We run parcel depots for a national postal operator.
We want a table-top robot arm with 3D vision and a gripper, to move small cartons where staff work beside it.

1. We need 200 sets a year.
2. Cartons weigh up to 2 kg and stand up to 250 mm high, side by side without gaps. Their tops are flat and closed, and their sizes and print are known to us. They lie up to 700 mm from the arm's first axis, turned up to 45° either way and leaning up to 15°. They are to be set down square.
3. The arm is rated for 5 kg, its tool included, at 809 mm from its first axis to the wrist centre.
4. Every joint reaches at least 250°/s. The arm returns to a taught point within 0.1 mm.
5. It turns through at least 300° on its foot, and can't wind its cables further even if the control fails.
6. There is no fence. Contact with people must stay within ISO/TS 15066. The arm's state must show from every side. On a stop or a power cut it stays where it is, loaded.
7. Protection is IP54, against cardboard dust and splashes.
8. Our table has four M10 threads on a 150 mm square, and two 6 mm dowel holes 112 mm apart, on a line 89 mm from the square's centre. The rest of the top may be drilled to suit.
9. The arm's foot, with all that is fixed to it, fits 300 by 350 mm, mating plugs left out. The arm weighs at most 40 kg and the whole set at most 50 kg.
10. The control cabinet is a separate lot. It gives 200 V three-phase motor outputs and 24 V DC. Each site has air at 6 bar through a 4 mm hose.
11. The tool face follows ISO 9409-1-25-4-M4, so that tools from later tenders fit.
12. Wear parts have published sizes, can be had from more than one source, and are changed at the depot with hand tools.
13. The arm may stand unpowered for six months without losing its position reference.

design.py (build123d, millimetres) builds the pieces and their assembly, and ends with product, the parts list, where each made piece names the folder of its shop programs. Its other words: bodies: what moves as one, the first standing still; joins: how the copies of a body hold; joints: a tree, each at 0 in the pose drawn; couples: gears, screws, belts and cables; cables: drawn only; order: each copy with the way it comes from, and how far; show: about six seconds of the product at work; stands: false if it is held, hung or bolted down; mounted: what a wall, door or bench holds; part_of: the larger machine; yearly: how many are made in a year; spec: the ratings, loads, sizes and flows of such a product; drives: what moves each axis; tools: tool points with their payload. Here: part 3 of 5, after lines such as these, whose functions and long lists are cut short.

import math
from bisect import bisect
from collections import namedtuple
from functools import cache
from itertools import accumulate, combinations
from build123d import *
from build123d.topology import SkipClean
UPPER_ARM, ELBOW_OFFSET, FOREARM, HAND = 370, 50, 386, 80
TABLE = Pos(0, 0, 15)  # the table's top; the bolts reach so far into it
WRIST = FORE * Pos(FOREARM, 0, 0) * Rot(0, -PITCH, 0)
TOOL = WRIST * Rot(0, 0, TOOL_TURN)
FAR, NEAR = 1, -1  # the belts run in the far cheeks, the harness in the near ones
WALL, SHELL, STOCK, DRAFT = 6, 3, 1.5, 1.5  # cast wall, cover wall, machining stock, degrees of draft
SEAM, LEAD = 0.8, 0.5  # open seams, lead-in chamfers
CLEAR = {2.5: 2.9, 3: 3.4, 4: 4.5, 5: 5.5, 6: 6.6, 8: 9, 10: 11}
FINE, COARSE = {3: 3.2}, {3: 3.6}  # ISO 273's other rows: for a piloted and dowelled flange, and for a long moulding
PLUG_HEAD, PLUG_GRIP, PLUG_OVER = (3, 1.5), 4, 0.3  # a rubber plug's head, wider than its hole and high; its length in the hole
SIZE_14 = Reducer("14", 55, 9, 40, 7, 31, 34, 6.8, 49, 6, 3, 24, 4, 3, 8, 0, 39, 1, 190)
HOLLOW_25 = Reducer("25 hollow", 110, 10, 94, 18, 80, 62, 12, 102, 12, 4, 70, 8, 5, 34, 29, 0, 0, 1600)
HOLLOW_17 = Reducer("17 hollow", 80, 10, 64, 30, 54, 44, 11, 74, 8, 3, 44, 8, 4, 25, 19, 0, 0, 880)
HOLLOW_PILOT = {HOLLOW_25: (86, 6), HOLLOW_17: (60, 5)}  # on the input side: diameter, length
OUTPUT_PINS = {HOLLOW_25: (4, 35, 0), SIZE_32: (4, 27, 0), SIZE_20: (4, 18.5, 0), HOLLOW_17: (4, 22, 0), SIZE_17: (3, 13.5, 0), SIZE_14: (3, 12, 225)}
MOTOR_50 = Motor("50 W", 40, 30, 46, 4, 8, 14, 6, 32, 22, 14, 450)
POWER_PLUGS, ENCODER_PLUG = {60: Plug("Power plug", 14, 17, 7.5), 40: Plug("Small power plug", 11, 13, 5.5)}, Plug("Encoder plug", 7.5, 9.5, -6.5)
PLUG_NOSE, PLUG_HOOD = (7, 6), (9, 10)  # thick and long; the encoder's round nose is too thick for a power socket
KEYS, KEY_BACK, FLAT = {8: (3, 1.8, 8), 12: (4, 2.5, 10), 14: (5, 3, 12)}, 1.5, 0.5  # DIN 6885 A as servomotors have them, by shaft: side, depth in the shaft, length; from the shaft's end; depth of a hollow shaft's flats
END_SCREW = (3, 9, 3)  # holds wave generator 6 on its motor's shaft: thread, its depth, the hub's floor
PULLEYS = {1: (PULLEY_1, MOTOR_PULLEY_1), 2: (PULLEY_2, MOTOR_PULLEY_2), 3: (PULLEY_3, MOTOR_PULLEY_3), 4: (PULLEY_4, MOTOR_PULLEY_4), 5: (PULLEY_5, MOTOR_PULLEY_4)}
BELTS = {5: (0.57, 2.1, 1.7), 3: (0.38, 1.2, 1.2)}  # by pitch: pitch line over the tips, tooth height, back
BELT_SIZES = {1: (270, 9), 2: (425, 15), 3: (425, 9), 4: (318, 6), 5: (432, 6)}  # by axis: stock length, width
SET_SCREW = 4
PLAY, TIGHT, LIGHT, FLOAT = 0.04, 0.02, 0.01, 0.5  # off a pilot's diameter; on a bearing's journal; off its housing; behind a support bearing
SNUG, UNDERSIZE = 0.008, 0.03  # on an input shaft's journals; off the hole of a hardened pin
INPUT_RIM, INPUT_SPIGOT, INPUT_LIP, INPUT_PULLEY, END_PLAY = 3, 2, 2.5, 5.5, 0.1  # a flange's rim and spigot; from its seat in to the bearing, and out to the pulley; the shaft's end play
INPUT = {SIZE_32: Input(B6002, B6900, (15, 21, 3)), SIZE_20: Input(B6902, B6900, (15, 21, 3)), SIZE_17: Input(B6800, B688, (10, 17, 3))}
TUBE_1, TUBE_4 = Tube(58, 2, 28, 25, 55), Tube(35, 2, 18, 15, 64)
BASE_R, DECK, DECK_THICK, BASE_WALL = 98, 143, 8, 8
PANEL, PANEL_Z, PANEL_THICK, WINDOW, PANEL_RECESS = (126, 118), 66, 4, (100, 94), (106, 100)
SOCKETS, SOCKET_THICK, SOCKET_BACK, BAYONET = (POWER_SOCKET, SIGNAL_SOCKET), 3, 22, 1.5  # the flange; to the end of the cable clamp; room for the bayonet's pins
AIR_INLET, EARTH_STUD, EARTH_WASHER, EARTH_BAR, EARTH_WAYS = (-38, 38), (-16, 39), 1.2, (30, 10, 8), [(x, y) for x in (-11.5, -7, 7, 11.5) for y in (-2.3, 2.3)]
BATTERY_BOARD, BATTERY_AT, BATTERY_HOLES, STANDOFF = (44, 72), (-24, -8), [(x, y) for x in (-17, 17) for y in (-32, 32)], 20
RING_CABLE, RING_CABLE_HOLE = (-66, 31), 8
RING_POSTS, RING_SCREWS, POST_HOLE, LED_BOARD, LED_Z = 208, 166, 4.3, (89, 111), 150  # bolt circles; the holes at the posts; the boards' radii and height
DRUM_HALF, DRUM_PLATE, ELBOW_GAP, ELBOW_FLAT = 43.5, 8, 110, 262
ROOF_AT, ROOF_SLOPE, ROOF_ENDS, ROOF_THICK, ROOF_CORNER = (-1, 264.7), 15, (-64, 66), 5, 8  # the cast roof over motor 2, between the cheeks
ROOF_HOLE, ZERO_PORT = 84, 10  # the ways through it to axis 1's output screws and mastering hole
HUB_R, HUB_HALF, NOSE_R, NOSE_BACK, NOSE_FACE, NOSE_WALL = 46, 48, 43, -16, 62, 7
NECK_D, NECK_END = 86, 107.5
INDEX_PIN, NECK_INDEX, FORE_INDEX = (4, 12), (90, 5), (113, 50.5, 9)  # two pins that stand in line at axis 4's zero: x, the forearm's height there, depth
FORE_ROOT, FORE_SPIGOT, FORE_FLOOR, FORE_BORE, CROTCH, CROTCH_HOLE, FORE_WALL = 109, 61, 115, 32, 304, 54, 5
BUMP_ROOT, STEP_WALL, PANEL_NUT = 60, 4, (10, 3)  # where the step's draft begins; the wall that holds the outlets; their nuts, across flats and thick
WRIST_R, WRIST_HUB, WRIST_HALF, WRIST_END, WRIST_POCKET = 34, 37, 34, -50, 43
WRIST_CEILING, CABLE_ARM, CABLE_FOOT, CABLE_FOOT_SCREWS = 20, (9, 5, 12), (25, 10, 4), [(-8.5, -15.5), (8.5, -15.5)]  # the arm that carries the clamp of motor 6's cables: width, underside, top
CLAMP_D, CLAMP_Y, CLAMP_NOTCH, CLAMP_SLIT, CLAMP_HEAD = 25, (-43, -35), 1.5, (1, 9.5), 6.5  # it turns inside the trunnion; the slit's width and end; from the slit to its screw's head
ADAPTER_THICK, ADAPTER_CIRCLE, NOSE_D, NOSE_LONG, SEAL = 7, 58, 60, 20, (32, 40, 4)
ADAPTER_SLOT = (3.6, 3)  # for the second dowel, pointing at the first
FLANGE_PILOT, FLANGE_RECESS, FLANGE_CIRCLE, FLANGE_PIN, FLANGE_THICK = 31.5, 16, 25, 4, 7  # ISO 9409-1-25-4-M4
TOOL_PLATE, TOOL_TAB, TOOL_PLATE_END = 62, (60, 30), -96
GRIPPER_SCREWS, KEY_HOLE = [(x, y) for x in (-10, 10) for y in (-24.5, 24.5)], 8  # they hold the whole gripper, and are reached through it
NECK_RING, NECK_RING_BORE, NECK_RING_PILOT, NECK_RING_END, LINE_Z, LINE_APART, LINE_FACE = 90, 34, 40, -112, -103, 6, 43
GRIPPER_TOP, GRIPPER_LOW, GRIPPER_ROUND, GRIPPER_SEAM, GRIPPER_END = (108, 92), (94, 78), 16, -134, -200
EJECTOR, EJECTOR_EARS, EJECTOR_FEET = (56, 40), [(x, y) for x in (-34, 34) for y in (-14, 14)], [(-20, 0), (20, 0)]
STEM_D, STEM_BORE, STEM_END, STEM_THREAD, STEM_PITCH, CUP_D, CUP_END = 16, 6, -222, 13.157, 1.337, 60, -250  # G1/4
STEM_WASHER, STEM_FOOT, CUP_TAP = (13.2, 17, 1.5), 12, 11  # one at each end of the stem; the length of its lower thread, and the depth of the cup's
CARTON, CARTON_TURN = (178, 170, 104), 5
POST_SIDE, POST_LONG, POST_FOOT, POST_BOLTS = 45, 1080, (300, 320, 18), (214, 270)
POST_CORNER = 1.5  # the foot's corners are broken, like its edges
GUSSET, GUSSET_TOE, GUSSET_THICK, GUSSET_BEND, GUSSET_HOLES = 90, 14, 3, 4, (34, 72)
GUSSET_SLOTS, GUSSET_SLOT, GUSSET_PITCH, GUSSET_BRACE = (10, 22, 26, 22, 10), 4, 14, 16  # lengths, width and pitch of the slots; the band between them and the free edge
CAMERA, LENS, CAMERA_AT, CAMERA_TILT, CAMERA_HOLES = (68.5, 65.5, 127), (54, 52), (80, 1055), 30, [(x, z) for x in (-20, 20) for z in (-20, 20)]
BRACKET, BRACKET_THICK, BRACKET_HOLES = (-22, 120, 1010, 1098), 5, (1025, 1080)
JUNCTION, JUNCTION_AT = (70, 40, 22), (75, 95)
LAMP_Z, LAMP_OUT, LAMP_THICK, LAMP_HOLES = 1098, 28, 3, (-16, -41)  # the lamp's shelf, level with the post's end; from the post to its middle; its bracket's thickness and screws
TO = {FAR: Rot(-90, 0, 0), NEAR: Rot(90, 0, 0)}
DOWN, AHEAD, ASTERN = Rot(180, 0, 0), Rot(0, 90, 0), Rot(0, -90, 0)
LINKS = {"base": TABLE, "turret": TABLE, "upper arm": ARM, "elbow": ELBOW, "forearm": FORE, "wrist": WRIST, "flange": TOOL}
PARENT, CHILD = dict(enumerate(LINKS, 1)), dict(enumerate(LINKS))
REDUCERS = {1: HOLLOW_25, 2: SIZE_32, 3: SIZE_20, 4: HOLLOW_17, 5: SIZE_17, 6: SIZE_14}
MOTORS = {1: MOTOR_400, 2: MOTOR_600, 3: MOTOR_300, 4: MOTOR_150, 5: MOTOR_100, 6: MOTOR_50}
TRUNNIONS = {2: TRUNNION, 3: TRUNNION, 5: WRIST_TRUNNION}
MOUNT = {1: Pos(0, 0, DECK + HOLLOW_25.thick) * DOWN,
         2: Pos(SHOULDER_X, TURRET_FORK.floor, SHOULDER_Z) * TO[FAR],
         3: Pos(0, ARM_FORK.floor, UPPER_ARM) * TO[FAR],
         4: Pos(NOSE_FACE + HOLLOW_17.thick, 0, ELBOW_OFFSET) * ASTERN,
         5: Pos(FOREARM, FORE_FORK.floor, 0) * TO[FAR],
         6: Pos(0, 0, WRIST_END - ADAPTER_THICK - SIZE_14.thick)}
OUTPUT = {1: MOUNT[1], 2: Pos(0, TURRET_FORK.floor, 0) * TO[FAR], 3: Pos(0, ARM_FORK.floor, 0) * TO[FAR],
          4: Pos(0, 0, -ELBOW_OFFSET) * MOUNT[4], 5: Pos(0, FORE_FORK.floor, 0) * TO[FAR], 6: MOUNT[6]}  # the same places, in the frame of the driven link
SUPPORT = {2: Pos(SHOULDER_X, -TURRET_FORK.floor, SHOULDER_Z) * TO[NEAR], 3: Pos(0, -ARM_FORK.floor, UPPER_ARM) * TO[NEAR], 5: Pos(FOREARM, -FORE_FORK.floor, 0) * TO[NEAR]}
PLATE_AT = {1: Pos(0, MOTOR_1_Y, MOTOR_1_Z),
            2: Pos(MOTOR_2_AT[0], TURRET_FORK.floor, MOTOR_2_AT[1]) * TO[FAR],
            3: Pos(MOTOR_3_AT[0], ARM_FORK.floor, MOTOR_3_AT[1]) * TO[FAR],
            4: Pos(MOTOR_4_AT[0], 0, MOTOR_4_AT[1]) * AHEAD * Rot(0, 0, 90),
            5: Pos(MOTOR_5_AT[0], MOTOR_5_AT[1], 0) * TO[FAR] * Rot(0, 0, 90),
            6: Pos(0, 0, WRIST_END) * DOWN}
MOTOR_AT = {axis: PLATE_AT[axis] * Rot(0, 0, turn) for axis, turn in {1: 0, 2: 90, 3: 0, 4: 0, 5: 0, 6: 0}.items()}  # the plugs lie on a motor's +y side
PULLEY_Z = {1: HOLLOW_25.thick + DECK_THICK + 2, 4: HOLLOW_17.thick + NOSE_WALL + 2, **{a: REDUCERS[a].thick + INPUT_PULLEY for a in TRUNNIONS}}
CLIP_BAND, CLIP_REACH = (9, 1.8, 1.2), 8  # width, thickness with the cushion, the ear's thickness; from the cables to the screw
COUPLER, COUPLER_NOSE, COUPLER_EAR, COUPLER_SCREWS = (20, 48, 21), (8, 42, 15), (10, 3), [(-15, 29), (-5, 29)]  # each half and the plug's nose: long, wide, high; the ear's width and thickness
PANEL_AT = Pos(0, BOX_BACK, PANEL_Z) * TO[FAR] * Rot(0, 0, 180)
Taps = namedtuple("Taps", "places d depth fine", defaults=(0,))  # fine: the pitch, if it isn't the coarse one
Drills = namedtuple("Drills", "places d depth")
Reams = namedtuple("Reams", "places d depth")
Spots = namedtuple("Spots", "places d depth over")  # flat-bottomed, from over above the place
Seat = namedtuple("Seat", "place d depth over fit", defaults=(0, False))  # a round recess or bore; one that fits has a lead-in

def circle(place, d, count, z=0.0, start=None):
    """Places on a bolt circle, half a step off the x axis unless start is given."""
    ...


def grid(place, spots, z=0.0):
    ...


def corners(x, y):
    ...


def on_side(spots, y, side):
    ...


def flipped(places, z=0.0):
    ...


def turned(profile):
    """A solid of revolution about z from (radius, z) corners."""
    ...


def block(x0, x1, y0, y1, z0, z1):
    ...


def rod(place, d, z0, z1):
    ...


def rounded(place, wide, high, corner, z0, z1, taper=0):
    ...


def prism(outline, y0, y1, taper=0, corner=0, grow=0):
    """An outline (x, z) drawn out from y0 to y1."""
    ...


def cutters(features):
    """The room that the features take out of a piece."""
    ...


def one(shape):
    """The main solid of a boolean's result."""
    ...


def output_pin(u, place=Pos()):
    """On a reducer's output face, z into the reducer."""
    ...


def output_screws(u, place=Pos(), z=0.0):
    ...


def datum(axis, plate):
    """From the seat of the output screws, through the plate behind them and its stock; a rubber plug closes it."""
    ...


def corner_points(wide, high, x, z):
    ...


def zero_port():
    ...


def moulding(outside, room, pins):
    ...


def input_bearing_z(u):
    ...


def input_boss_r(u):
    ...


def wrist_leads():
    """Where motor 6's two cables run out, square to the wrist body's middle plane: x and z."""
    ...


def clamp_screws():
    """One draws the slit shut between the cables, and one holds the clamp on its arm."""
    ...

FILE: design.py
def make_cable_arm():
    """It hangs from the wrist body's ceiling, and reaches out over motor 6's plugs into the hollow trunnion."""
    (wide, low, top), (_, long, thick), y, end = CABLE_ARM, CABLE_FOOT, CABLE_FOOT_SCREWS[0][1], CLAMP_Y[1] - CLAMP_NOTCH
    with BuildPart() as part:
        with BuildSketch(Plane.YZ):
            Polygon((end, low), (y + long / 2, low), (y + long / 2, WRIST_CEILING), (y - long / 2, WRIST_CEILING), (y - long / 2, top + 3), (y - long / 2 - 3, top), (end, top), align=None)
        extrude(amount=wide / 2, both=True)
        with BuildSketch(Plane.XY.offset(WRIST_CEILING)):
            with Locations((0, y)):
                RectangleRounded(*CABLE_FOOT[:2], 3)
            with Locations(CABLE_FOOT_SCREWS):
                Circle(CLEAR[3] / 2, mode=Mode.SUBTRACT)
        extrude(amount=-thick)
        add(rod(clamp_screws()[1], 2.4, -16, 0), mode=Mode.SUBTRACT)
    return part.part


def make_cable_clamp():
    """It grips motor 6's cables just outside their plugs and turns with the wrist, so that axis 5 twists their loop and not the plugs."""
    (slit, end), (wide, low, _), level, (cross, axial) = CLAMP_SLIT, CABLE_ARM, wrist_leads()[0][1], clamp_screws()
    with BuildPart() as part:
        with BuildSketch(Plane.XZ.offset(-CLAMP_Y[1])):
            Circle(CLAMP_D / 2)
            for spot, (d, _) in zip(wrist_leads(), MOTOR_LINES):
                with Locations(spot):
                    Circle(d / 2, mode=Mode.SUBTRACT)
            with Locations((end - CLAMP_D / 2, level)):
                Rectangle(CLAMP_D, slit, mode=Mode.SUBTRACT)
        extrude(amount=CLAMP_Y[1] - CLAMP_Y[0])
        add(block(-wide / 2 - 0.1, wide / 2 + 0.1, CLAMP_Y[1] - CLAMP_NOTCH, 0, low - 0.1, CLAMP_D), mode=Mode.SUBTRACT)
        add([rod(cross, 6, 0, 10), rod(cross, 3.2, -CLAMP_HEAD, 0), rod(cross, 2.4, -13.5, 0), rod(axial, 3.2, -10, 1)], mode=Mode.SUBTRACT)
    return part.part


NECK_LONG, NECK_GRIP = NECK_END - NOSE_FACE - HOLLOW_17.thick, 14
NECK_PROFILE = [(HOLLOW_17.rim / 2 + 0.1, 0), (HOLLOW_17.rim / 2 + 0.1, 8.5), (HOLLOW_17.rim / 2 + 0.6, 9), (NECK_D / 2, 9), (NECK_D / 2, 1.5 - NECK_LONG), (NECK_D / 2 - 1.5, -NECK_LONG),
                (HOLLOW_17.barrel / 2 + 0.5, -NECK_LONG), (HOLLOW_17.barrel / 2 + 0.5, 0)]


def neck_features():
    heads = flipped(circle(Pos(0, 0), HOLLOW_17.circle, HOLLOW_17.bolts, -NECK_GRIP))
    return [Spots(heads, 6, 0, NECK_LONG - NECK_GRIP + 0.5), Drills(flipped(heads, -NECK_GRIP), CLEAR[3], NECK_GRIP + 0.3),
            Reams([Pos(NECK_D / 2, 0, NOSE_FACE + HOLLOW_17.thick - NECK_INDEX[0]) * AHEAD], INDEX_PIN[0], NECK_INDEX[1])]


def make_neck():
    """The dark ring between elbow and forearm; it clamps and shields reducer 4."""
    with BuildPart() as part:
        add(turned(NECK_PROFILE))
        add(cutters(neck_features()), mode=Mode.SUBTRACT)
    return part.part


ADAPTER_SPIGOT, GENERATOR_HUB = SIZE_14.cup / 2 + 1.5 - PLAY / 2, 15
ADAPTER_PROFILE = [(MOTOR_50.pilot / 2 + LEAD, ADAPTER_THICK), (WRIST_R - LEAD, ADAPTER_THICK), (WRIST_R, ADAPTER_THICK - LEAD), (WRIST_R, LEAD), (WRIST_R - LEAD, 0), (ADAPTER_SPIGOT, 0),
                   (ADAPTER_SPIGOT, LEAD - INPUT_SPIGOT), (ADAPTER_SPIGOT - LEAD, -INPUT_SPIGOT), (GENERATOR_HUB / 2 + 0.5, -INPUT_SPIGOT), (GENERATOR_HUB / 2 + 0.5, ADAPTER_THICK - 3),
                   (MOTOR_50.pilot / 2, ADAPTER_THICK - 3), (MOTOR_50.pilot / 2, ADAPTER_THICK - LEAD)]


def adapter_features():
    heads = circle(DOWN, ADAPTER_CIRCLE, 6, -3.2, 0)
    return [Spots(heads, 6, 0, 3.7), Drills(heads, CLEAR[3], ADAPTER_THICK - 2.5), Taps(circle(DOWN, SIZE_14.circle, SIZE_14.bolts), 3, ADAPTER_THICK + 1),
            Taps(circle(DOWN, MOTOR_50.circle, 4), 4, ADAPTER_THICK + 1.5), Reams(circle(DOWN, ADAPTER_CIRCLE, 2)[:1], 3, ADAPTER_THICK + 1)]


def adapter_slot():
    return circle(DOWN, ADAPTER_CIRCLE, 2)[1]


def make_motor_adapter():
    """Centres motor 6 on its reducer."""
    with BuildPart() as part:
        add(turned(ADAPTER_PROFILE))
        add(cutters(adapter_features()), mode=Mode.SUBTRACT)
        with BuildSketch(adapter_slot()):
            SlotOverall(*ADAPTER_SLOT, rotation=90)
        extrude(amount=-ADAPTER_THICK, mode=Mode.SUBTRACT)
    return part.part


NOSE_END = SIZE_14.thick - NOSE_LONG
NOSE_PROFILE = [(SIZE_14.rim / 2 + 0.1, 0), (SIZE_14.rim / 2 + 0.1, SIZE_14.thick - 0.8), (SIZE_14.rim / 2 + 0.6, SIZE_14.thick - 0.3), (NOSE_D / 2, SIZE_14.thick - 0.3), (NOSE_D / 2, NOSE_END + 1), (NOSE_D / 2 - 1, NOSE_END),
                (SEAL[1] / 2 + LEAD, NOSE_END), (SEAL[1] / 2, NOSE_END + LEAD), (SEAL[1] / 2, -LEAD), (SEAL[1] / 2 + LEAD, 0)]


def nose_features():
    heads = flipped(circle(Pos(0, 0), SIZE_14.circle, SIZE_14.bolts, NOSE_END + 3.2))
    return [Spots(heads, 6, 0, 3.7), Drills(heads, CLEAR[3], -NOSE_END - 2.9),
            Reams(flipped([Pos(SIZE_14.circle / 2, 0, NOSE_END)]), 3, 5)]  # for mastering: a gauge on the tool flange is pinned here


def make_wrist_nose():
    """The bright cap over reducer 6, with the seat of the flange's lip seal."""
    with BuildPart() as part:
        add(turned(NOSE_PROFILE))
        add(cutters(nose_features()), mode=Mode.SUBTRACT)
    return part.part


FLANGE_PROFILE = [(0, FLANGE_THICK + 1.5), (4.7, FLANGE_THICK + 1.5), (5 - PLAY / 2, FLANGE_THICK + 1.2), (5 - PLAY / 2, FLANGE_THICK), (SEAL[0] / 2 - 1, FLANGE_THICK), (SEAL[0] / 2, FLANGE_THICK - 1.8),
                  (SEAL[0] / 2, 3.3), ((FLANGE_PILOT - PLAY) / 2, 2.8),
                  ((FLANGE_PILOT - PLAY) / 2, 0.3), ((FLANGE_PILOT - PLAY) / 2 - 0.3, 0), (FLANGE_RECESS / 2 + 0.3, 0), (FLANGE_RECESS / 2, 0.3), (FLANGE_RECESS / 2, 3), (0, 3)]


def flange_places(z):
    """The flange's four screws, and the tool's pin."""
    return flipped(output_screws(SIZE_14, z=z)), circle(DOWN, FLANGE_CIRCLE, 4)[3:]


def flange_features():
    heads, pin = flange_places(3.2)
    return [Spots(heads, 5.8, 0, 3.7), Drills(heads, FINE[3], FLANGE_THICK - 2.9), Taps(circle(DOWN, FLANGE_CIRCLE, 4, start=0), 4, FLANGE_THICK + 1.5), Reams(pin, FLANGE_PIN, 4),
            Reams(flipped([output_pin(SIZE_14)], SIZE_14.reach), OUTPUT_PINS[SIZE_14][0], FLANGE_THICK + 1)]


def make_tool_flange():
    with BuildPart() as part:  # ISO 9409-1-25-4-M4
        add(turned(FLANGE_PROFILE))
        add(cutters(flange_features()), mode=Mode.SUBTRACT)
    return part.part


# ================================================================ gripper
PLATE_THICK = -TOOL_PLATE_END - HAND
TAB_CHAMFER = 13


def tool_plate_outline():
    """Tangent point on the round, and the tab's corner."""
    x, y, r = TOOL_TAB[0], TOOL_TAB[1] / 2, TOOL_PLATE / 2
    turn = math.atan2(y, x) + math.acos(r / math.hypot(x, y))
    return (r * math.cos(turn), r * math.sin(turn)), (x, y)

def tool_plate_features():
    top, under = Pos(0, 0, 2.5), Pos(0, 0, -PLATE_THICK) * DOWN
    heads = circle(under, FLANGE_CIRCLE, 4, -6.5, 0)
    return [Seat(top, FLANGE_PILOT, 2.5, fit=True), Reams(flipped(flange_places(0)[1]), FLANGE_PIN, 5), Seat(under, NECK_RING_PILOT, 2.2, fit=True),
            Spots(heads, 7.6, 0, 5), Drills(heads, CLEAR[4], PLATE_THICK - 6), Taps(grid(under, GRIPPER_SCREWS), 4, 10)]


def make_tool_plate():
    (tx, ty), (x, y) = tool_plate_outline()
    with BuildPart() as part:
        with BuildSketch(Plane.XY.offset(2.5)):
            with BuildLine():
                Polyline((tx, -ty), (x, -y), (x, y), (tx, ty))
                ThreePointArc((tx, ty), (-TOOL_PLATE / 2, 0), (tx, -ty))
            make_face()
        extrude(amount=-PLATE_THICK - 2.5)
        add(prism([(x - TAB_CHAMFER - 1, -PLATE_THICK - 1), (x + 1, -PLATE_THICK - 1), (x + 1, TAB_CHAMFER + 1 - PLATE_THICK)], -40, 40), mode=Mode.SUBTRACT)
        add(cutters(tool_plate_features()), mode=Mode.SUBTRACT)
    return part.part


RING_THICK = TOOL_PLATE_END - NECK_RING_END
GRIPPER_RING_PROFILE = [(NECK_RING_BORE / 2, 2), ((NECK_RING_PILOT - PLAY) / 2 - LEAD, 2), ((NECK_RING_PILOT - PLAY) / 2, 2 - LEAD), ((NECK_RING_PILOT - PLAY) / 2, 0), (NECK_RING / 2 - 2, 0), (NECK_RING / 2, -2),
                        (NECK_RING / 2, 2 - RING_THICK), (NECK_RING / 2 - 2, -RING_THICK), (NECK_RING_BORE / 2, -RING_THICK)]


def ring_inlets():
    """For the air's union and the lead's socket."""
    return [Pos(LINE_FACE, way * LINE_APART, LINE_Z - TOOL_PLATE_END) * AHEAD for way in (1, -1)]


def gripper_ring_features():
    under = Pos(0, 0, -RING_THICK) * DOWN
    heads = grid(under, GRIPPER_SCREWS, -4.5)
    return [Spots(heads, 7.6, 0, 5), Drills(heads, CLEAR[4], RING_THICK - 4), Taps(grid(under, EJECTOR_EARS), 3, 7),
            Spots(ring_inlets(), 10, 0, NECK_RING / 2 - LINE_FACE + 0.5), Taps(ring_inlets(), 8, 10, 1), Drills(ring_inlets(), 4.5, LINE_FACE - NECK_RING_BORE / 2 + 3)]


def make_gripper_ring():
    with BuildPart() as part:
        add(turned(GRIPPER_RING_PROFILE))
        add(cutters(gripper_ring_features()), mode=Mode.SUBTRACT)
    return part.part


def gripper_form(z0, size0, z1, size1, edge, wall=0.0):
    """A tapered body with round corners, from its open end z0 to the closed one z1."""
    way = math.copysign(1, z1 - z0)
    with BuildPart() as part:
        for z, size in ((z0 - way * 0.1 * bool(wall), size0), (z1 - way * wall, size1)):
            with BuildSketch(Plane.XY.offset(z)):
                RectangleRounded(size[0] - 2 * wall, size[1] - 2 * wall, GRIPPER_ROUND - wall)
        loft(ruled=True)
        fillet(part.faces().sort_by(Axis.Z)[-(way > 0)].edges(), edge - wall)
    return part.part.solid()


def gripper_cap():
    form, top = (GRIPPER_SEAM, GRIPPER_TOP, NECK_RING_END, (GRIPPER_TOP[0] - 4, GRIPPER_TOP[1] - 4), 12), Pos(0, 0, NECK_RING_END)
    return gripper_form(*form), gripper_form(*form, SHELL), cutters([Spots([top], NECK_RING_BORE, SHELL + 1, 1), Spots(grid(top, GRIPPER_SCREWS), KEY_HOLE, SHELL + 1, 1),
                                                                     Drills(grid(top, EJECTOR_EARS), CLEAR[3], SHELL + 1)])


def make_gripper_cap():
    return moulding(*gripper_cap())


def gripper_shell():
    """The ejector exhausts through the four holes by which the gripper's screws are reached."""
    form, floor = (GRIPPER_SEAM - SEAM / 2, GRIPPER_TOP, GRIPPER_END, GRIPPER_LOW, 9), Pos(0, 0, GRIPPER_END) * DOWN
    holes = [Spots([floor], STEM_WASHER[1] + 1, SHELL + 1, 1), Spots(grid(floor, GRIPPER_SCREWS), KEY_HOLE, SHELL + 1, 1), Drills(grid(floor, EJECTOR_FEET), CLEAR[3], SHELL + 1)]
    return gripper_form(*form), gripper_form(*form, SHELL), cutters(holes)


def make_gripper_shell():
    return moulding(*gripper_shell())


STEM_LONG = GRIPPER_END + SHELL - STEM_END
STEM_SHOULDER, STEM_RELIEF, STEM_STUD = -STEM_WASHER[2], 11, 11.5
STEM_PROFILE = [(STEM_BORE / 2, STEM_STUD), (STEM_THREAD / 2 - 1, STEM_STUD), (STEM_THREAD / 2, STEM_STUD - 1), (STEM_THREAD / 2, STEM_SHOULDER + 2.5), (STEM_RELIEF / 2, STEM_SHOULDER + 2.5),
                (STEM_RELIEF / 2, STEM_SHOULDER), (STEM_D / 2, STEM_SHOULDER), (STEM_D / 2, LEAD - STEM_LONG), (STEM_D / 2 - LEAD, -STEM_LONG),
                (STEM_RELIEF / 2, -STEM_LONG), (STEM_RELIEF / 2, -STEM_LONG - 2.5), (STEM_THREAD / 2, -STEM_LONG - 2.5), (STEM_THREAD / 2, 1 - STEM_LONG - STEM_FOOT),
                (STEM_THREAD / 2 - 1, -STEM_LONG - STEM_FOOT), (STEM_BORE / 2, -STEM_LONG - STEM_FOOT)]
STEM_FLATS = (14, -20, -10)  # across, from, to


def make_stem():
    across, z0, z1 = STEM_FLATS
    with BuildPart() as part:  # G1/4 at both ends, for the ejector and the cup
        add(turned(STEM_PROFILE))
        add([block(way * across / 2, way * 10, -10, 10, z0, z1) for way in (1, -1)], mode=Mode.SUBTRACT)
    return part.part


# ================================================================ camera post
SLOT = [(5, 22.5), (5, 18), (9.5, 18), (9.5, 15.5), (4.5, 9.5)]  # half a 10 mm T-slot


def post_section():
    """The profile's outline, and its voids."""
    half = POST_SIDE / 2
    side = [(half, half - 2), (half - 2, half), *SLOT, *[(-x, y) for x, y in SLOT[::-1]]]
    turn = lambda points, k: [(round((complex(*p) * 1j ** k).real, 3), round((complex(*p) * 1j ** k).imag, 3)) for p in points]
    core = [(round(5.1 * math.cos(k * math.pi / 12), 3), round(5.1 * math.sin(k * math.pi / 12), 3)) for k in range(24)]
    return [p for k in range(4) for p in turn(side, k)], [core] + [turn([(13, 13), (19.5, 13), (19.5, 19.5), (13, 19.5)], k) for k in range(4)]


def make_post():
    outline, voids = post_section()
    with BuildPart() as part:
        with BuildSketch():
            Polygon(*outline, align=None)
            for void in voids:
                Polygon(*void, align=None, mode=Mode.SUBTRACT)
        extrude(amount=POST_LONG)
    return part.part


def gussets():
    """Each gusset's place on the foot: x away from the post, z up."""
    return [Pos(0, 0, POST_FOOT[2]) * Rot(0, 0, turn) * Pos(POST_SIDE / 2, 0) for turn in (0, 90, 180, 270)]


def post_foot_features():
    top = Pos(0, 0, POST_FOOT[2])
    return [Drills(grid(top, corners(POST_BOLTS[0] / 2, POST_BOLTS[1] / 2)), 13, POST_FOOT[2] + 0.5), Taps([place * Pos(x, 0) for place in gussets() for x in GUSSET_HOLES], 6, 11),
            Taps(grid(top * Pos(*JUNCTION_AT), [(way * (JUNCTION[0] / 2 + 5), 0) for way in (1, -1)]), 4, 9)]


def make_post_foot():
    with BuildPart() as part:
        Box(*POST_FOOT, align=(Align.CENTER, Align.CENTER, Align.MIN))
        fillet(part.edges().filter_by(Axis.Z), POST_CORNER)
        chamfer(part.edges().filter_by(Plane.XY), LEAD)
        add(cutters(post_foot_features()), mode=Mode.SUBTRACT)
    return part.part


GUSSET_ROOT, GUSSET_FLANGE = GUSSET_THICK + GUSSET_BEND, 36  # where the bends end; a flange's width from the web's outer face
GUSSET_WEB = [(GUSSET_TOE + 2, GUSSET_ROOT), (GUSSET, GUSSET_ROOT), (GUSSET, GUSSET_TOE), (GUSSET_TOE, GUSSET), (GUSSET_ROOT, GUSSET), (GUSSET_ROOT, GUSSET_TOE + 2)]


def gusset_slots():
    """Each slot's place and length. They stand square to the free edge, and all end at the brace along it."""
    tips, middle = (GUSSET + GUSSET_TOE) / math.sqrt(2) - GUSSET_BRACE, (len(GUSSET_SLOTS) - 1) / 2
    return [(Rot(0, 0, 45) * Pos(tips - long / 2, (k - middle) * GUSSET_PITCH), long) for k, long in enumerate(GUSSET_SLOTS)]


def make_gusset():
    """Its web lies in XY with the post along y; both flanges rise in z."""
    t, r, start = GUSSET_THICK, GUSSET_ROOT, GUSSET_TOE + 2
    with BuildPart() as part:
        with BuildSketch():
            Polygon(*GUSSET_WEB, align=None)
            for place, long in gusset_slots():
                with Locations(place):
                    SlotOverall(long, GUSSET_SLOT, mode=Mode.SUBTRACT)
        extrude(amount=t)
        for plane, amount in ((Plane.YZ.offset(start), GUSSET - start), (Plane.XZ.offset(-start), start - GUSSET)):
            with BuildSketch(plane):
                with BuildLine():
                    Polyline((0, r), (0, GUSSET_FLANGE), (t, GUSSET_FLANGE), (t, r))
                    RadiusArc((t, r), (r, t), -GUSSET_BEND)
                    Line((r, t), (r, 0))
                    RadiusArc((r, 0), (0, r), r)
                make_face()
            extrude(amount=amount)
        holes = [Pos(s, t, POST_SIDE / 2) * TO[FAR] for s in GUSSET_HOLES] + [Pos(t, s, POST_SIDE / 2) * AHEAD for s in GUSSET_HOLES]
        add([rod(place, CLEAR[6], -t - 1, 1) for place in holes], mode=Mode.SUBTRACT)
    return part.part


GUSSET_AT = Pos(0, POST_SIDE / 2, 0) * TO[NEAR]
BRACKET_AT = Pos(0, -POST_SIDE / 2, 0) * TO[NEAR]
CAMERA_ON = Pos(*CAMERA_AT, BRACKET_THICK) * Rot(0, 0, CAMERA_TILT)


def make_camera_bracket():
    x0, x1, z0, z1 = BRACKET
    with BuildPart() as part:
        with BuildSketch():
            with Locations(((x0 + x1) / 2, (z0 + z1) / 2)):
                RectangleRounded(x1 - x0, z1 - z0, 8)
            with Locations([(0, z) for z in BRACKET_HOLES]):
                Circle(CLEAR[6] / 2, mode=Mode.SUBTRACT)
            with Locations([tuple(place.position)[:2] for place in grid(CAMERA_ON, CAMERA_HOLES)]):
                Circle(CLEAR[4] / 2, mode=Mode.SUBTRACT)
        extrude(amount=BRACKET_THICK)
    return part.part


# ================================================================ bought units
def roller_row(u):
    """Middle and half width of a reducer's row of crossed rollers."""
    return (3 + u.hub) / 2 - u.reach, min(2.5, (u.out - u.out_circle - u.out_bolt) / 2 - 0.6, (u.hub - 3) / 2 - 0.4)


def make_circular_spline(u):
    cup, rim = u.cup / 2 + 0.05, u.rim / 2
    if u.hollow:
        pilot, top = (HOLLOW_PILOT[u][0] - PLAY) / 2, u.thick + HOLLOW_PILOT[u][1]
        back = [(pilot, u.thick), (pilot, top - LEAD), (pilot - LEAD, top), (u.shaft / 2 + 0.05, top), (u.shaft / 2 + 0.05, u.thick - 2), (cup, u.thick - 2)]
    else:
        middle, wide, deep = (u.o_ring + u.cord) / 2, 0.7 * u.cord, 0.78 * u.cord
        back = [(middle + wide, u.thick), (middle + wide, u.thick - deep), (middle - wide, u.thick - deep), (middle - wide, u.thick), (u.cup / 2 + 1.5, u.thick), (u.cup / 2 + 1.5, u.thick - 2.5), (cup, u.thick - 2.5)]
    with BuildPart() as part:
        add(turned([(cup, 0), (rim, 0), (rim, u.thick), *back]))
        add([rod(place, CLEAR[u.bolt], -1, u.thick + 0.1) for place in circle(Pos(0, 0), u.circle, u.bolts)], mode=Mode.SUBTRACT)
    return part.part


def make_output_bearing(u):
    (z, h), race, barrel, end = roller_row(u), u.out / 2 + 0.05, (u.barrel - PLAY) / 2, 3 - u.reach
    room, top = max(u.cup, u.out) / 2 + 0.6, u.hub - u.reach - 0.1
    with BuildPart() as part:
        add(turned([(race, end), (barrel - LEAD, end), (barrel, end + LEAD), (barrel, 0), (room, 0), (room, top), (race, top), (race, z + h), (race - h, z), (race, z - h)]))
    return part.part


def output_holes(u):
    return flipped(output_screws(u, z=-u.reach))


def make_flexspline(u):
    (z, h), out, cup, top = roller_row(u), (u.out - PLAY) / 2, u.cup / 2, u.hub - u.reach
    tube = {HOLLOW_25: TUBE_1, HOLLOW_17: TUBE_4}.get(u)
    if tube:
        middle = [(u.hollow / 2, top + 0.8), (u.hollow / 2, tube.thick - u.reach), (tube.flange / 2 + 0.1, tube.thick - u.reach), (tube.flange / 2 + 0.1, -u.reach)]
    elif u in INPUT:
        seat, deep = INPUT[u].pilot.outside / 2 + LIGHT, INPUT[u].pilot.width + FLOAT - u.reach
        middle = [(seat - 1.5, top + 0.8), (seat - 1.5, deep), (seat, deep), (seat, 0.3 - u.reach), (seat + 0.3, -u.reach)]
    else:
        middle = [(5, top + 0.8), (5, -u.reach)]
    with BuildPart() as part:
        add(turned([(out - LEAD, -u.reach), (out, LEAD - u.reach), (out, z - h), (out - h, z), (out, z + h), (out, top), (cup, top), (cup, u.thick - 2.6), (cup - 0.6, u.thick - 2.6), (cup - 0.6, top + 0.8), *middle]))
        add([rod(place, u.out_bolt, -u.hub, 1) for place in output_holes(u)], mode=Mode.SUBTRACT)
        add(rod(output_pin(u), OUTPUT_PINS[u][0], -1, OUTPUT_PINS[u][0]), mode=Mode.SUBTRACT)
    return part.part


def key_at(d, end):
    """The floor of the keyseat near a shaft's end, z outward."""
    _, deep, long = KEYS[d]
    return Pos(d / 2 - deep, 0, end - KEY_BACK - long / 2) * AHEAD


def make_key(d):
    side, _, long = KEYS[d]
    with BuildPart() as part:
        with BuildSketch():
            SlotOverall(long, side)
        extrude(amount=side)
    return part.part


def keyed_bore(d, z0, z1):
    """A hub's bore with its lead-in and its keyway."""
    side, deep, _ = KEYS[d]
    return [turned([(0, z0), (d / 2, z0), (d / 2, z1 - 0.3), (d / 2 + 0.3, z1), (0, z1)]), block(0, d / 2 + side - deep + 0.2, -side / 2 - LIGHT, side / 2 + LIGHT, z0, z1)]


def shaft_end(axis):
    return PULLEY_Z[axis] + PULLEYS[axis][0].width + 0.5


def make_wave_generator(axis):
    u = REDUCERS[axis]
    cam, top, floor = u.cup / 2 - 0.65, u.thick - 2.8, u.hub - u.reach + 1
    low = u.thick + input_bearing_z(u) - 5 if u in INPUT else max(top - 8, floor + 0.2)
    disc = [(cam - 1, low), (cam, low + 1), (cam, top - 1), (cam - 1, top)]
    with BuildPart() as part:
        if u.hollow:
            shaft, end = (u.shaft - PLAY / 2) / 2, shaft_end(axis)
            add(turned([(u.hollow / 2, floor), (shaft, floor), (shaft, low), *disc, (shaft, top), (shaft, end), (u.hollow / 2, end)]))
            add([Rot(0, 0, turn) * block(u.shaft / 2 - FLAT, u.shaft, -u.shaft, u.shaft, PULLEY_Z[axis] + 1, end + 1) for turn in screw_turns(PULLEYS[axis][0])], mode=Mode.SUBTRACT)
        elif u in INPUT:  # dished round the input flange's boss; the pulley stands on the shoulder of the seal's land
            (bearing, pilot, _), bore, end = INPUT[u], PULLEYS[axis][0].bore, shaft_end(axis)
            stub, journal, shaft, dish = (pilot.bore + SNUG) / 2, (bearing.bore + SNUG) / 2, (bore - PLAY / 2) / 2, input_boss_r(u) + 1
            tip, seat = END_PLAY - u.reach, u.thick + input_bearing_z(u)
            add(turned([(0, tip), (stub - 0.3, tip), (stub, tip + 0.3), (stub, tip + pilot.width), (stub + 1, tip + pilot.width), (stub + 1, low), *disc, (dish, top), (dish, seat - 1),
                        (journal + 1, seat - 1), (journal + 1, seat), (journal, seat), (journal, PULLEY_Z[axis] - 1.5), (journal - LEAD, PULLEY_Z[axis]), (shaft, PULLEY_Z[axis]),
                        (shaft, end - LEAD), (shaft - LEAD, end), (0, end)]))
            add(key_at(bore, end) * make_key(bore), mode=Mode.SUBTRACT)
        else:  # keyed on its motor's shaft, and drawn against the shaft's end by a screw
            face = u.thick + ADAPTER_THICK
            tip, hub = face - MOTORS[axis].nose, face - 4
            add(turned([(CLEAR[END_SCREW[0]] / 2, tip - END_SCREW[2]), (4.5, tip - END_SCREW[2]), (4.5, low), *disc, (GENERATOR_HUB / 2, top), (GENERATOR_HUB / 2, hub), (CLEAR[END_SCREW[0]] / 2, hub)]))
            add(keyed_bore(u.shaft, tip, hub), mode=Mode.SUBTRACT)
    return part.part


def motor_frame(m, z0, z1, scooped=True):
    """A length of a motor's square case, with room for its screws at the corners."""
    corner = m.circle / 2 / math.sqrt(2) - 0.85 * m.screw - 0.5
    with BuildPart() as part:
        with BuildSketch(Plane.XY.offset(z0)):
            RectangleRounded(m.frame, m.frame, 5 + m.frame / 30)
            if scooped:
                with Locations(corners(corner + 10, corner + 10)):
                    RectangleRounded(20, 20, 4, mode=Mode.SUBTRACT)
        extrude(amount=z1 - z0)
    return part.part


def make_stator(m):
    with BuildPart() as part:
        add([motor_frame(m, -m.flange, 0, False), motor_frame(m, -m.stator, -m.flange), rod(Pos(0, 0), m.pilot - PLAY, 0, 2.5)])
        add([rod(Pos(0, 0), m.shaft + 0.1, -m.stator, 3), rod(Pos(0, 0), m.frame - 9, 4 - m.stator, -m.flange - 1)], mode=Mode.SUBTRACT)
        add([rod(place, CLEAR[m.screw], -m.flange, 1) for place in circle(Pos(0, 0), m.circle, 4)], mode=Mode.SUBTRACT)
    return part.part


def make_winding(m):
    with BuildPart() as part:
        add(turned([(m.frame / 4 + 0.4, 5 - m.stator), ((m.frame - 9) / 2, 5 - m.stator), ((m.frame - 9) / 2, -m.flange - 2), (m.frame / 4 + 0.4, -m.flange - 2)]))
    return part.part


def make_rotor(m):
    """Shaft, magnets, brake disc and code disc."""
    shaft, brake, code = (m.shaft - PLAY / 2) / 2, -m.stator - 3, -m.stator - m.brake - 4
    with BuildPart() as part:
        add(turned([(0, m.nose), (shaft - LEAD, m.nose), (shaft, m.nose - LEAD), (shaft, -m.flange - 1.1), (m.frame / 4, -m.flange - 1.1), (m.frame / 4, 4.1 - m.stator), (shaft, 4.1 - m.stator), (shaft, brake),
                    (m.frame / 2 - 7, brake), (m.frame / 2 - 7, brake - 2), (shaft, brake - 2), (shaft, code), (m.frame / 2 - 13, code), (m.frame / 2 - 13, code - 1), (0, code - 1)]))
        add(key_at(m.shaft, m.nose) * make_key(m.shaft), mode=Mode.SUBTRACT)
        if m == MOTOR_50:
            add(rod(Pos(0, 0, m.nose), END_SCREW[0], -END_SCREW[1], 1), mode=Mode.SUBTRACT)
    return part.part


def motor_plugs(m):
    return POWER_PLUGS[m.frame], ENCODER_PLUG


def plug_places(m):
    """Behind the brake; on the wrist's motor in its side, where they face the hollow trunnion."""
    back = -m.stator - m.brake
    return [Pos(plug.aside, m.frame / 2, back + 5) * TO[NEAR] if m == MOTOR_50 else Pos(plug.aside, m.frame / 2 - 5.5, back) for plug in motor_plugs(m)]


def plug_nose(plug):
    """The encoder's is round with a rib; a power plug's is oblong with one cut corner."""
    x, y, long = plug.nose / 2, PLUG_NOSE[0] / 2, PLUG_NOSE[1]
    if plug == ENCODER_PLUG:
        return one(rod(Pos(0, 0), plug.nose, 0, long) + block(0, x + 0.8, -0.75, 0.75, 0, long))
    return Solid.extrude(Face(Wire.make_polygon([(-x, -y), (x, -y), (x, y - 2), (x - 2, y), (-x, y)])), (0, 0, long))


def make_brake(m):
    with BuildPart() as part:
        add(motor_frame(m, -m.stator - m.brake, -m.stator))
        add([rod(Pos(0, 0), m.shaft + 0.1, -m.stator - m.brake, 0), rod(Pos(0, 0), m.frame - 13, -m.stator - 5.1, -m.stator - 2.9)], mode=Mode.SUBTRACT)
        add([place * plug_nose(plug) for plug, place in zip(motor_plugs(m), plug_places(m))], mode=Mode.SUBTRACT)
    return part.part


def make_encoder(m):
    top = -m.stator - m.brake
    with BuildPart() as part:
        add(turned([(0, top - m.encoder), (m.frame / 2 - 4, top - m.encoder), (m.frame / 2 - 2, top - m.encoder + 2), (m.frame / 2 - 2, top), (m.frame / 2 - 12.5, top), (m.frame / 2 - 12.5, top - 9), (0, top - 9)]))
        add(block(-40, 40, m.frame / 2 - 10.5, 40, top - 40, top + 1), mode=Mode.SUBTRACT)
    return part.part


def make_plug(plug):
    """Its hood clamps the cable's sheath."""
    with BuildPart() as part:
        add([rounded(Pos(0, 0), plug.hood, PLUG_HOOD[0], 1.5, -PLUG_HOOD[1], 0), plug_nose(plug)])
    return part.part


def pulley_r(p):
    return p.pitch * p.teeth / math.pi / 2 - BELTS[p.pitch][0]


def screw_turns(p):
    """A keyed pulley has one set screw, on its key; a pulley on a hollow shaft has two, each on a flat."""
    return (0,) if p.bore in KEYS else (0, 90)


def set_screw_at(p, turn):
    tip = p.bore / 2 + (KEYS[p.bore][0] - KEYS[p.bore][1] if p.bore in KEYS else -FLAT)
    return Rot(0, 0, turn) * Pos(tip + SET_SCREW, 0, p.width / 2) * AHEAD


def make_pulley(p):
    r, depth = pulley_r(p), BELTS[p.pitch][1]
    with BuildPart() as part:
        with BuildSketch():
            Circle(r)
            with PolarLocations(r - depth + 0.3 * p.pitch, p.teeth):
                with Locations((1, 0)):
                    SlotCenterToCenter(2, 0.6 * p.pitch, mode=Mode.SUBTRACT)
        extrude(amount=p.width)
        if p.flanged:
            add([rod(Pos(0, 0), 2 * r + 4.4, z, z + 1) for z in (0, p.width - 1)])
        add(keyed_bore(p.bore, 0, p.width) if p.bore in KEYS else rod(Pos(0, 0), p.bore, 0, p.width), mode=Mode.SUBTRACT)
        add([rod(Rot(0, 0, turn) * Pos(0, 0, p.width / 2) * AHEAD, p.screw, 0, r + 1) for turn in screw_turns(p)], mode=Mode.SUBTRACT)
    return part.part


def belt_run(axis):
    """The belt's place round the reducer's pulley, x towards the motor."""
    p, motor = PULLEYS[axis][0], (MOUNT[axis].inverse() * PLATE_AT[axis]).position
    return MOUNT[axis] * Pos(0, 0, PULLEY_Z[axis] + p.width / 2) * Rot(0, 0, math.degrees(math.atan2(motor.Y, motor.X))), math.hypot(motor.X, motor.Y)


def make_belt(axis):
    pitch, apart, (big, small) = PULLEYS[axis][0].pitch, belt_run(axis)[1], map(pulley_r, PULLEYS[axis])
    (_, tooth, back), lean = BELTS[pitch], math.degrees(math.asin((big - small) / apart))
    touch = lambda x, r, way: Vector(x, 0) + Vector(0, way * r).rotate(Axis.Z, -way * lean)
    with BuildPart() as part:
        with BuildSketch():
            for grow, mode in ((back, Mode.ADD), (0, Mode.SUBTRACT)):
                (a, b), (c, d) = ([touch(x, r + grow, way) for way in (1, -1)] for x, r in ((0, big), (apart, small)))
                with BuildLine():
                    ThreePointArc(a, (-big - grow, 0), b)
                    Line(b, d)
                    ThreePointArc(d, (apart + small + grow, 0), c)
                    Line(c, a)
                make_face(mode=mode)
            for way in (1, -1):
                with Locations(Pos(touch(apart / 2, (big + small - tooth + 0.4) / 2, way)) * Rot(0, 0, -way * lean)):
                    with GridLocations(pitch, 0, int((apart - 4 * math.sqrt(big * tooth)) / pitch), 1):
                        Rectangle(0.5 * pitch, tooth)
        extrude(amount=BELT_SIZES[axis][1] / 2, both=True)
    return part.part


def make_bearing_ring(b, outer):
    between = b.bore / 2 + 0.16 * (b.outside - b.bore)
    r0, r1 = (between + 0.05, b.outside / 2) if outer else (b.bore / 2, between)
    race = lambda r: [(r, b.width / 2 - 1.5), (r + 1.5, b.width / 2), (r, b.width / 2 + 1.5)]
    with BuildPart() as part:
        add(turned([(r0, 0), (r1, 0), *race(r1), (r1, b.width), (r0, b.width)] if not outer else
                   [(r0, 0.3), (r1 - 1.4, 0.3), (r1 - 1.4, 0), (r1, 0), (r1, b.width), (r1 - 1.4, b.width), (r1 - 1.4, b.width - 0.3), (r0, b.width - 0.3), *race(r0)[::-1]]))
    return part.part


def make_o_ring(u):
    with BuildPart() as part:
        Torus((u.o_ring + u.cord) / 2, u.cord / 2)
    return part.part


def make_lip_seal(shaft, seat, wide):
    """At its free sizes: the case is 0.3 over its seat, the lip 0.5 under its shaft. z = 0 is its closed side."""
    bore, outside = (shaft - 0.5) / 2, (seat + 0.3) / 2
    with BuildPart() as part:
        add(turned([(outside, 0), (outside, wide), (outside - 1.2, wide), (outside - 1.2, 1.2), (bore + 1.7, 1.2), (bore + 1, 0.7 * wide), (bore, 0.4 * wide), (bore + 0.6, 0)]))
    return part.part


HEADS = {"ISO4762": {3: (5.5, 3, 2.5), 4: (7, 4, 3), 5: (8.5, 5, 4), 6: (10, 6, 5), 8: (13, 8, 6), 10: (16, 10, 8), 12: (18, 12, 10)},
         "ISO7380": {3: (5.7, 1.65, 2), 4: (7.6, 2.2, 2.5), 5: (9.5, 2.75, 3), 6: (10.5, 3.3, 4)}, "TAPPING": {2.9: (5.5, 2.4, 2.2), 3.9: (7.4, 3.2, 3)}}  # across, high, key


@cache
def make_screw(kind, d, long):
    across, high, key = HEADS[kind][d]
    crown = [(across / 2, 0.9 * high), (0.45 * across, high)] if kind == "ISO4762" else [(across / 2, 0.15 * high), (0.45 * across, 0.45 * high), (0.33 * across, 0.8 * high), (0.6 * key, high)]
    tip = [(0.1 * d, -long), (d / 2, 0.8 * d - long)] if kind == "TAPPING" else [(0.38 * d, -long), (d / 2, 0.12 * d - long)]
    with BuildPart() as part:
        add(turned([(0, -long), *tip, (d / 2, 0), (across / 2, 0), *crown, (0, high)]))
        with BuildSketch(Plane.XY.offset(high)):
            if kind == "TAPPING":
                Rectangle(key, 0.6)
                Rectangle(0.6, key)
            else:
                RegularPolygon(key / 2, 6, major_radius=False)
        extrude(amount=-0.55 * high, mode=Mode.SUBTRACT)
    return part.part


def make_set_screw(d):
    with BuildPart() as part:
        add(turned([(0, -SET_SCREW), (0.38 * d, -SET_SCREW), (d / 2, 0.12 * d - SET_SCREW), (d / 2, 0), (0, 0)]))
        with BuildSketch():
            RegularPolygon(d / 4, 6, major_radius=False)
        extrude(amount=-d / 2, mode=Mode.SUBTRACT)
    return part.part


def make_dowel(d, long):
    with BuildPart() as part:
        add(turned([(0, 0), (0.4 * d, 0), (d / 2, 0.1 * d), (d / 2, long - 0.1 * d), (0.4 * d, long), (0, long)]))
    return part.part


def make_standoff():
    with BuildPart() as part:
        add(turned([(1.5, 0), (2.1, 0), (2.1, STANDOFF), (1.5, STANDOFF)]))
    return part.part


def make_socket(s):
    """A keyed bayonet socket with a cable clamp behind; z = 0, the front of its square flange, lies on the panel's back."""
    r, rear = s.front / 2, s.rear / 2
    with BuildPart() as part:
        add([rounded(Pos(0, 0), s.flange, s.flange, 4, -SOCKET_THICK, 0),
             turned([(0, -SOCKET_BACK), (rear - 2, -SOCKET_BACK), (rear - 2, -16), (rear, -14), (rear, -1), (r, -1), (r, 16), (r - 2, 16), (r - 2, 6), (0, 6)]), block(-1.5, 1.5, r - 3, r - 1, 5, 15)])
        add([rod(Rot(0, 0, turn) * Pos(0, 0, 12) * AHEAD, 2.4, r - 1, r + BAYONET - 0.3) for turn in (90, 210, 330)])
        add([rod(place, s.pin, 5, 13) for place in [Pos(0, 0), *[spot for ring in s.rings for spot in circle(Pos(0, 0), *ring)]]])
        add([rod(place, CLEAR[3], -SOCKET_THICK - 1, 1) for place in grid(Pos(0, 0), corners(s.holes / 2, s.holes / 2))], mode=Mode.SUBTRACT)
    return part.part


def make_bulkhead():
    """A push-in union for 4 mm hose, or an M8 socket."""
    with BuildPart() as part:
        add(turned([(2.05, -8), (3.5, -8), (4, -7.5), (4, 0), (4.8, 0), (4.8, 8), (4, 8), (4, 11), (2.05, 11)]))
    return part.part


def make_panel_nut():
    with BuildPart() as part:
        with BuildSketch():
            RegularPolygon(PANEL_NUT[0] / 2, 6, major_radius=False)
            Circle(4, mode=Mode.SUBTRACT)
        extrude(amount=-PANEL_NUT[1])
    return part.part


def make_washer(bore, outside, thick):
    with BuildPart() as part:
        with BuildSketch():
            Circle(outside / 2)
            Circle(bore / 2, mode=Mode.SUBTRACT)
        extrude(amount=thick)
    return part.part


def make_earth_bar():
    with BuildPart() as part:
        add(rounded(Pos(0, 0), *EARTH_BAR[:2], 1, 0, EARTH_BAR[2]))
        add([rod(Pos(0, 0), 4.3, 0, EARTH_BAR[2]), *[rod(place, 2.6, 2, EARTH_BAR[2]) for place in grid(Pos(0, 0), EARTH_WAYS)]], mode=Mode.SUBTRACT)
    return part.part


def make_grommet():
    r, low = RING_CABLE_HOLE / 2, -DECK_THICK
    with BuildPart() as part:
        add(turned([(1.5, 1), (r + 1, 1), (r + 1, 0), (r + 0.2, 0), (r + 0.2, low), (r + 1, low), (r - 1, low - 2), (1.5, low - 2)]))
    return part.part


def make_cable_clip(d):
    """The cables run along x; z = 0 lies on the boss."""
    band, cushioned, ear = CLIP_BAND
    middle = Pos(0, 0, d / 2 + cushioned) * AHEAD
    with BuildPart() as part:
        add([rod(middle, d + 2 * cushioned, -band / 2, band / 2), block(-band / 2, band / 2, 0, d / 2 + CLIP_REACH, 0, ear), rod(Pos(0, d / 2 + CLIP_REACH), band, 0, ear)])
        add([rod(middle, d, -band, band), rod(Pos(0, d / 2 + CLIP_REACH), 4.3, -1, ear + 1)], mode=Mode.SUBTRACT)
    return part.part


def make_post_cap():
    with BuildPart() as part:
        add([rounded(Pos(0, 0), POST_SIDE, POST_SIDE, 3, 0, 3), turned([(0, -9), (4.4, -9), (5.1, -7), (5.1, 0), (0, 0)])])
    return part.part


def make_blanking_plug():
    r = CROTCH_HOLE / 2
    with BuildPart() as part:
        add(turned([(0, 1.5), (r + 2, 1.5), (r + 2, 0), (r + 0.2, 0), (r + 0.2, -WALL), (r + 1, -WALL), (r - 1, -WALL - 3), (r - 2.5, -WALL - 3), (r - 2.5, -0.5), (0, -0.5)]))
    return part.part


def make_roof_plug():
    """Dished, so that the upper arm swings clear of it."""
    r, low = ROOF_HOLE / 2, -ROOF_THICK
    with BuildPart() as part:
        add(turned([(0, -1), (r - 2.5, -1), (r - 1.5, 1.5), (r + 2.5, 1.5), (r + 2.5, 0), (r + 0.2, 0), (r + 0.2, low), (r + 1, low), (r - 1, low - 1.5), (r - 2.5, low - 1.5), (r - 2.5, -3), (0, -3)]))
    return part.part


def make_hole_plug(hole, long):
    head, r = (hole + PLUG_HEAD[0]) / 2, (hole + PLUG_OVER) / 2
    with BuildPart() as part:
        add(turned([(0, PLUG_HEAD[1]), (head, PLUG_HEAD[1]), (head, 0), (r, 0), (r, LEAD - long), (r - LEAD, -long), (0, -long)]))
    return part.part


def coupler_nose():
    """One corner is cut, so that it enters one way only."""
    (long, wide, high), middle = COUPLER_NOSE, COUPLER[2] / 2
    outline = [(-wide / 2, -high / 2), (wide / 2, -high / 2), (wide / 2, high / 2 - 4), (wide / 2 - 4, high / 2), (-wide / 2, high / 2)]
    return Solid.extrude(Face(Wire.make_polygon([(0, y, middle + z) for y, z in outline])), (-long, 0, 0))


def coupler_half(way):
    return rounded(Pos(0, 0, COUPLER[2] / 2) * AHEAD, COUPLER[2], COUPLER[1], 4, 0, way * COUPLER[0])


def make_harness_socket():
    (long, wide, _), (ear, thick) = COUPLER, COUPLER_EAR
    with BuildPart() as part:
        add([coupler_half(-1), block(-long, 0, wide / 2 - 5, wide / 2 + ear, 0, thick)])
        add([coupler_nose(), *[rod(place, CLEAR[4], -1, thick + 1) for place in grid(Pos(0, 0), COUPLER_SCREWS)]], mode=Mode.SUBTRACT)
    return part.part


def make_harness_plug():
    with BuildPart() as part:
        add([coupler_half(1), coupler_nose()])
    return part.part


EJECTOR_LONG = NECK_RING_END - GRIPPER_END - 2 * SHELL


def make_ejector():
    with BuildPart() as part:
        add([rounded(Pos(0, 0), *EJECTOR, 6, -EJECTOR_LONG, 0), rounded(Pos(0, 0), 78, 37, 5, -4, 0)])
        add([rod(place, CLEAR[3], -5, 1) for place in grid(Pos(0, 0), EJECTOR_EARS)] + [rod(place, 3, 0, 8) for place in grid(Pos(0, 0, -EJECTOR_LONG), EJECTOR_FEET)], mode=Mode.SUBTRACT)
        add([rod(Pos(0, 0, -EJECTOR_LONG), STEM_THREAD, 0, 13), rod(Pos(0, 0, -EJECTOR_LONG), STEM_BORE, 0, 40)], mode=Mode.SUBTRACT)
    return part.part


def make_suction_cup():
    """Its nipple screws onto the stem; z = 0 bears on the washer."""
    r, thread, low = CUP_D / 2, STEM_THREAD / 2, CUP_END - STEM_END + STEM_WASHER[2]
    with BuildPart() as part:
        add(turned([(thread, 0), (9, 0), (9, -10), (14, -13), (r, low + 1), (r, low), (r - 2, low), (12, -16), (3, -15), (3, -CUP_TAP), (thread, -CUP_TAP)]))
    return part.part


def make_carton():
    with BuildPart() as part:
        Box(*CARTON, align=(Align.CENTER, Align.CENTER, Align.MAX))
    return part.part


def make_slot_nut():
    """z = 0 bears behind the slot's lips."""
    with BuildPart() as part:
        add(prism([(-4.8, 3), (-4.8, 0), (-9, 0), (-9, -2), (-4.5, -7), (4.5, -7), (9, -2), (9, 0), (4.8, 0), (4.8, 3)], -9, 9))
        Cylinder(3, 20, mode=Mode.SUBTRACT)
    return part.part


POST_CABLES = [(-POST_SIDE / 2 - 2.6, -14, 5), (-POST_SIDE / 2 - 2.6, 14, 5)]  # x, y and diameter of the camera's two cables


def make_cable_tie():
    with BuildPart() as part:
        for grow, mode in ((1, Mode.ADD), (0, Mode.SUBTRACT)):
            with BuildSketch():
                half = POST_SIDE / 2
                Polygon((half, 2 - half), (half, half - 2), (half - 2, half), (2 - half, half), (-half - 5.3, 16), (-half - 5.3, -16), (2 - half, -half), (half - 2, -half), align=None)
                if grow:
                    offset(amount=grow)
            extrude(amount=2, both=True, mode=mode)
        add(block(8, 14, POST_SIDE / 2 + 0.5, POST_SIDE / 2 + 5, -3, 3))
    return part.part

def make_camera():
    """It looks along -y; z = 0 is its mounting face."""
    wide, high, long = CAMERA
    back, front = (long - LENS[1]) / 2, Pos(0, (LENS[1] - long) / 2, high / 2) * TO[NEAR]
    with BuildPart() as part:
        add(prism(corner_points(wide, high, 0, high / 2), -back, back, corner=7))
        add(front * turned([(0, 0), (LENS[0] / 2, 0), (LENS[0] / 2, LENS[1] - 2), (LENS[0] / 2 - 2, LENS[1]), (19, LENS[1]), (19, LENS[1] - 4), (0, LENS[1] - 3)]))
        add([rod(place, 12, 0, 12) for place in camera_sockets()])
        add([rod(place, 4, 0, 8) for place in grid(Pos(0, 0), CAMERA_HOLES)], mode=Mode.SUBTRACT)
    return part.part


def camera_sockets():
    return [Pos(0, (CAMERA[2] - LENS[1]) / 2, z) * TO[FAR] for z in (45, 20)]


def lamp_holes():
    return on_side([(0, z) for z in LAMP_HOLES], 0, FAR)


def lamp_outlet():
    """Under the shelf, beside the way of the screws."""
    return Pos(-12, LAMP_OUT, -LAMP_THICK - 5) * DOWN


def make_post_lamp():
    """A lamp on its wall bracket, whose back, y = 0, lies on the post; z = 0 is the top of its shelf."""
    with BuildPart() as part:
        add([block(-18, 18, 0, LAMP_THICK, -52, 0), block(-18, 18, 0, LAMP_OUT + 18, -LAMP_THICK, 0), rod(lamp_outlet(), 9, -6, 0),
             Pos(0, LAMP_OUT) * turned([(0, -1), (17, -1), (17, 0), (20, 0), (20, 10), (18, 10), (18, 50), (14, 56), (0, 56)])])
        add([rod(place, CLEAR[6], -1, LAMP_THICK + 1) for place in lamp_holes()], mode=Mode.SUBTRACT)
    return part.part


def make_junction_box():
    with BuildPart() as part:
        add([rounded(Pos(0, 0), *JUNCTION[:2], 4, 0, JUNCTION[2]), rounded(Pos(0, 0), JUNCTION[0] + 20, 16, 4, 0, 3)])
        add([rod(place, 12, 0, 10) for place in on_side([(x, JUNCTION[2] / 2) for x in (-14, 14)], JUNCTION[1] / 2, FAR)])  # M12 inlets from the controller
        add([rod(Pos(way * (JUNCTION[0] / 2 + 5), 0), CLEAR[4], -1, 4) for way in (1, -1)], mode=Mode.SUBTRACT)
    return part.part


# ================================================================ where the pieces stand
def fixed(axis, z=0.0):
    """On an axis's reducer, in the link that carries it."""
    return LINKS[PARENT[axis]] * MOUNT[axis] * Pos(0, 0, z)


def driven(axis, z=0.0):
    """On an axis's reducer, in the link that it turns."""
    return LINKS[CHILD[axis]] * OUTPUT[axis] * Pos(0, 0, z)


def motor(axis):
    return LINKS[PARENT[axis]] * MOTOR_AT[axis]


def plate(axis):
    return LINKS[PARENT[axis]] * PLATE_AT[axis]


def support(axis):
    return LINKS[PARENT[axis]] * SUPPORT[axis]


def support_bearing(axis):
    return support(axis) * Pos(0, 0, -TRUNNIONS[axis].reach - TRUNNIONS[axis].bearing.width)


def input_flange(axis):
    return fixed(axis, REDUCERS[axis].thick)


def input_bearing(axis):
    return input_flange(axis) * Pos(0, 0, input_bearing_z(REDUCERS[axis]))


def input_seal(axis):
    return input_flange(axis) * Pos(0, 0, INPUT_RIM) * DOWN


def pilot_bearing(axis):
    return fixed(axis, END_PLAY - REDUCERS[axis].reach)


def output_dowel(axis):
    return output_pin(REDUCERS[axis], driven(axis)) * Pos(0, 0, -OUTPUT_PINS[REDUCERS[axis]][0])


def shaft_key(axis, on_motor):
    return motor(axis) * key_at(MOTORS[axis].shaft, MOTORS[axis].nose) if on_motor else fixed(axis) * key_at(PULLEYS[axis][0].bore, shaft_end(axis))


def o_ring(axis):
    return fixed(axis, REDUCERS[axis].thick - 0.39 * REDUCERS[axis].cord)


def belt(axis):
    return LINKS[PARENT[axis]] * belt_run(axis)[0]


def pulley(axis, on_motor):
    if on_motor:
        return motor(axis) * Pos(0, 0, (motor(axis).inverse() * belt(axis)).position.Z - PULLEYS[axis][1].width / 2)
    return fixed(axis, PULLEY_Z[axis])


def plugs(axis):
    return [motor(axis) * place for place in plug_places(MOTORS[axis])]


WHEELS = {(axis, on_motor): p for axis, pair in PULLEYS.items() for on_motor, p in enumerate(pair)}
GRUBS = {(*key, turn): p for key, p in WHEELS.items() for turn in screw_turns(p)}
KEYED = {**{(axis, 1): m.shaft for axis, m in MOTORS.items()}, **{(axis, 0): PULLEYS[axis][0].bore for axis in TRUNNIONS}}  # the shafts that have keys
PANEL_FACE = TABLE * PANEL_AT * Pos(0, 0, PANEL_THICK)
PANEL_BACK = TABLE * PANEL_AT
EARTH_ON = PANEL_BACK * Pos(*EARTH_STUD) * DOWN
BATTERY_ON = PANEL_FACE * Pos(*BATTERY_AT, -STANDOFF) * DOWN
HATCH_ON = PANEL_FACE * Pos(*BATTERY_AT)
COLLAR_HALVES = [TABLE * Rot(0, 0, turn) for turn in (90, 270)]
HOLE_PLUGS = {1: TABLE * zero_port(), **{axis: LINKS[CHILD[axis]] * datum(axis, thick).places[0] for axis, thick in ((2, DRUM_PLATE), (3, DRUM_PLATE), (5, 5))}}
ZERO_PLUGS = {axis: support(axis) * Pos(t.circle / 2, 0, t.thick) for axis, t in TRUNNIONS.items()}
LED_HALVES = [TABLE * Pos(0, 0, LED_Z) * Rot(0, 0, turn) for turn in (0, 180)]
ADAPTER_AT, FLANGE_AT = WRIST * Pos(0, 0, WRIST_END - ADAPTER_THICK), TOOL * Pos(0, 0, -HAND)
RING_AT = TOOL * Pos(0, 0, TOOL_PLATE_END)
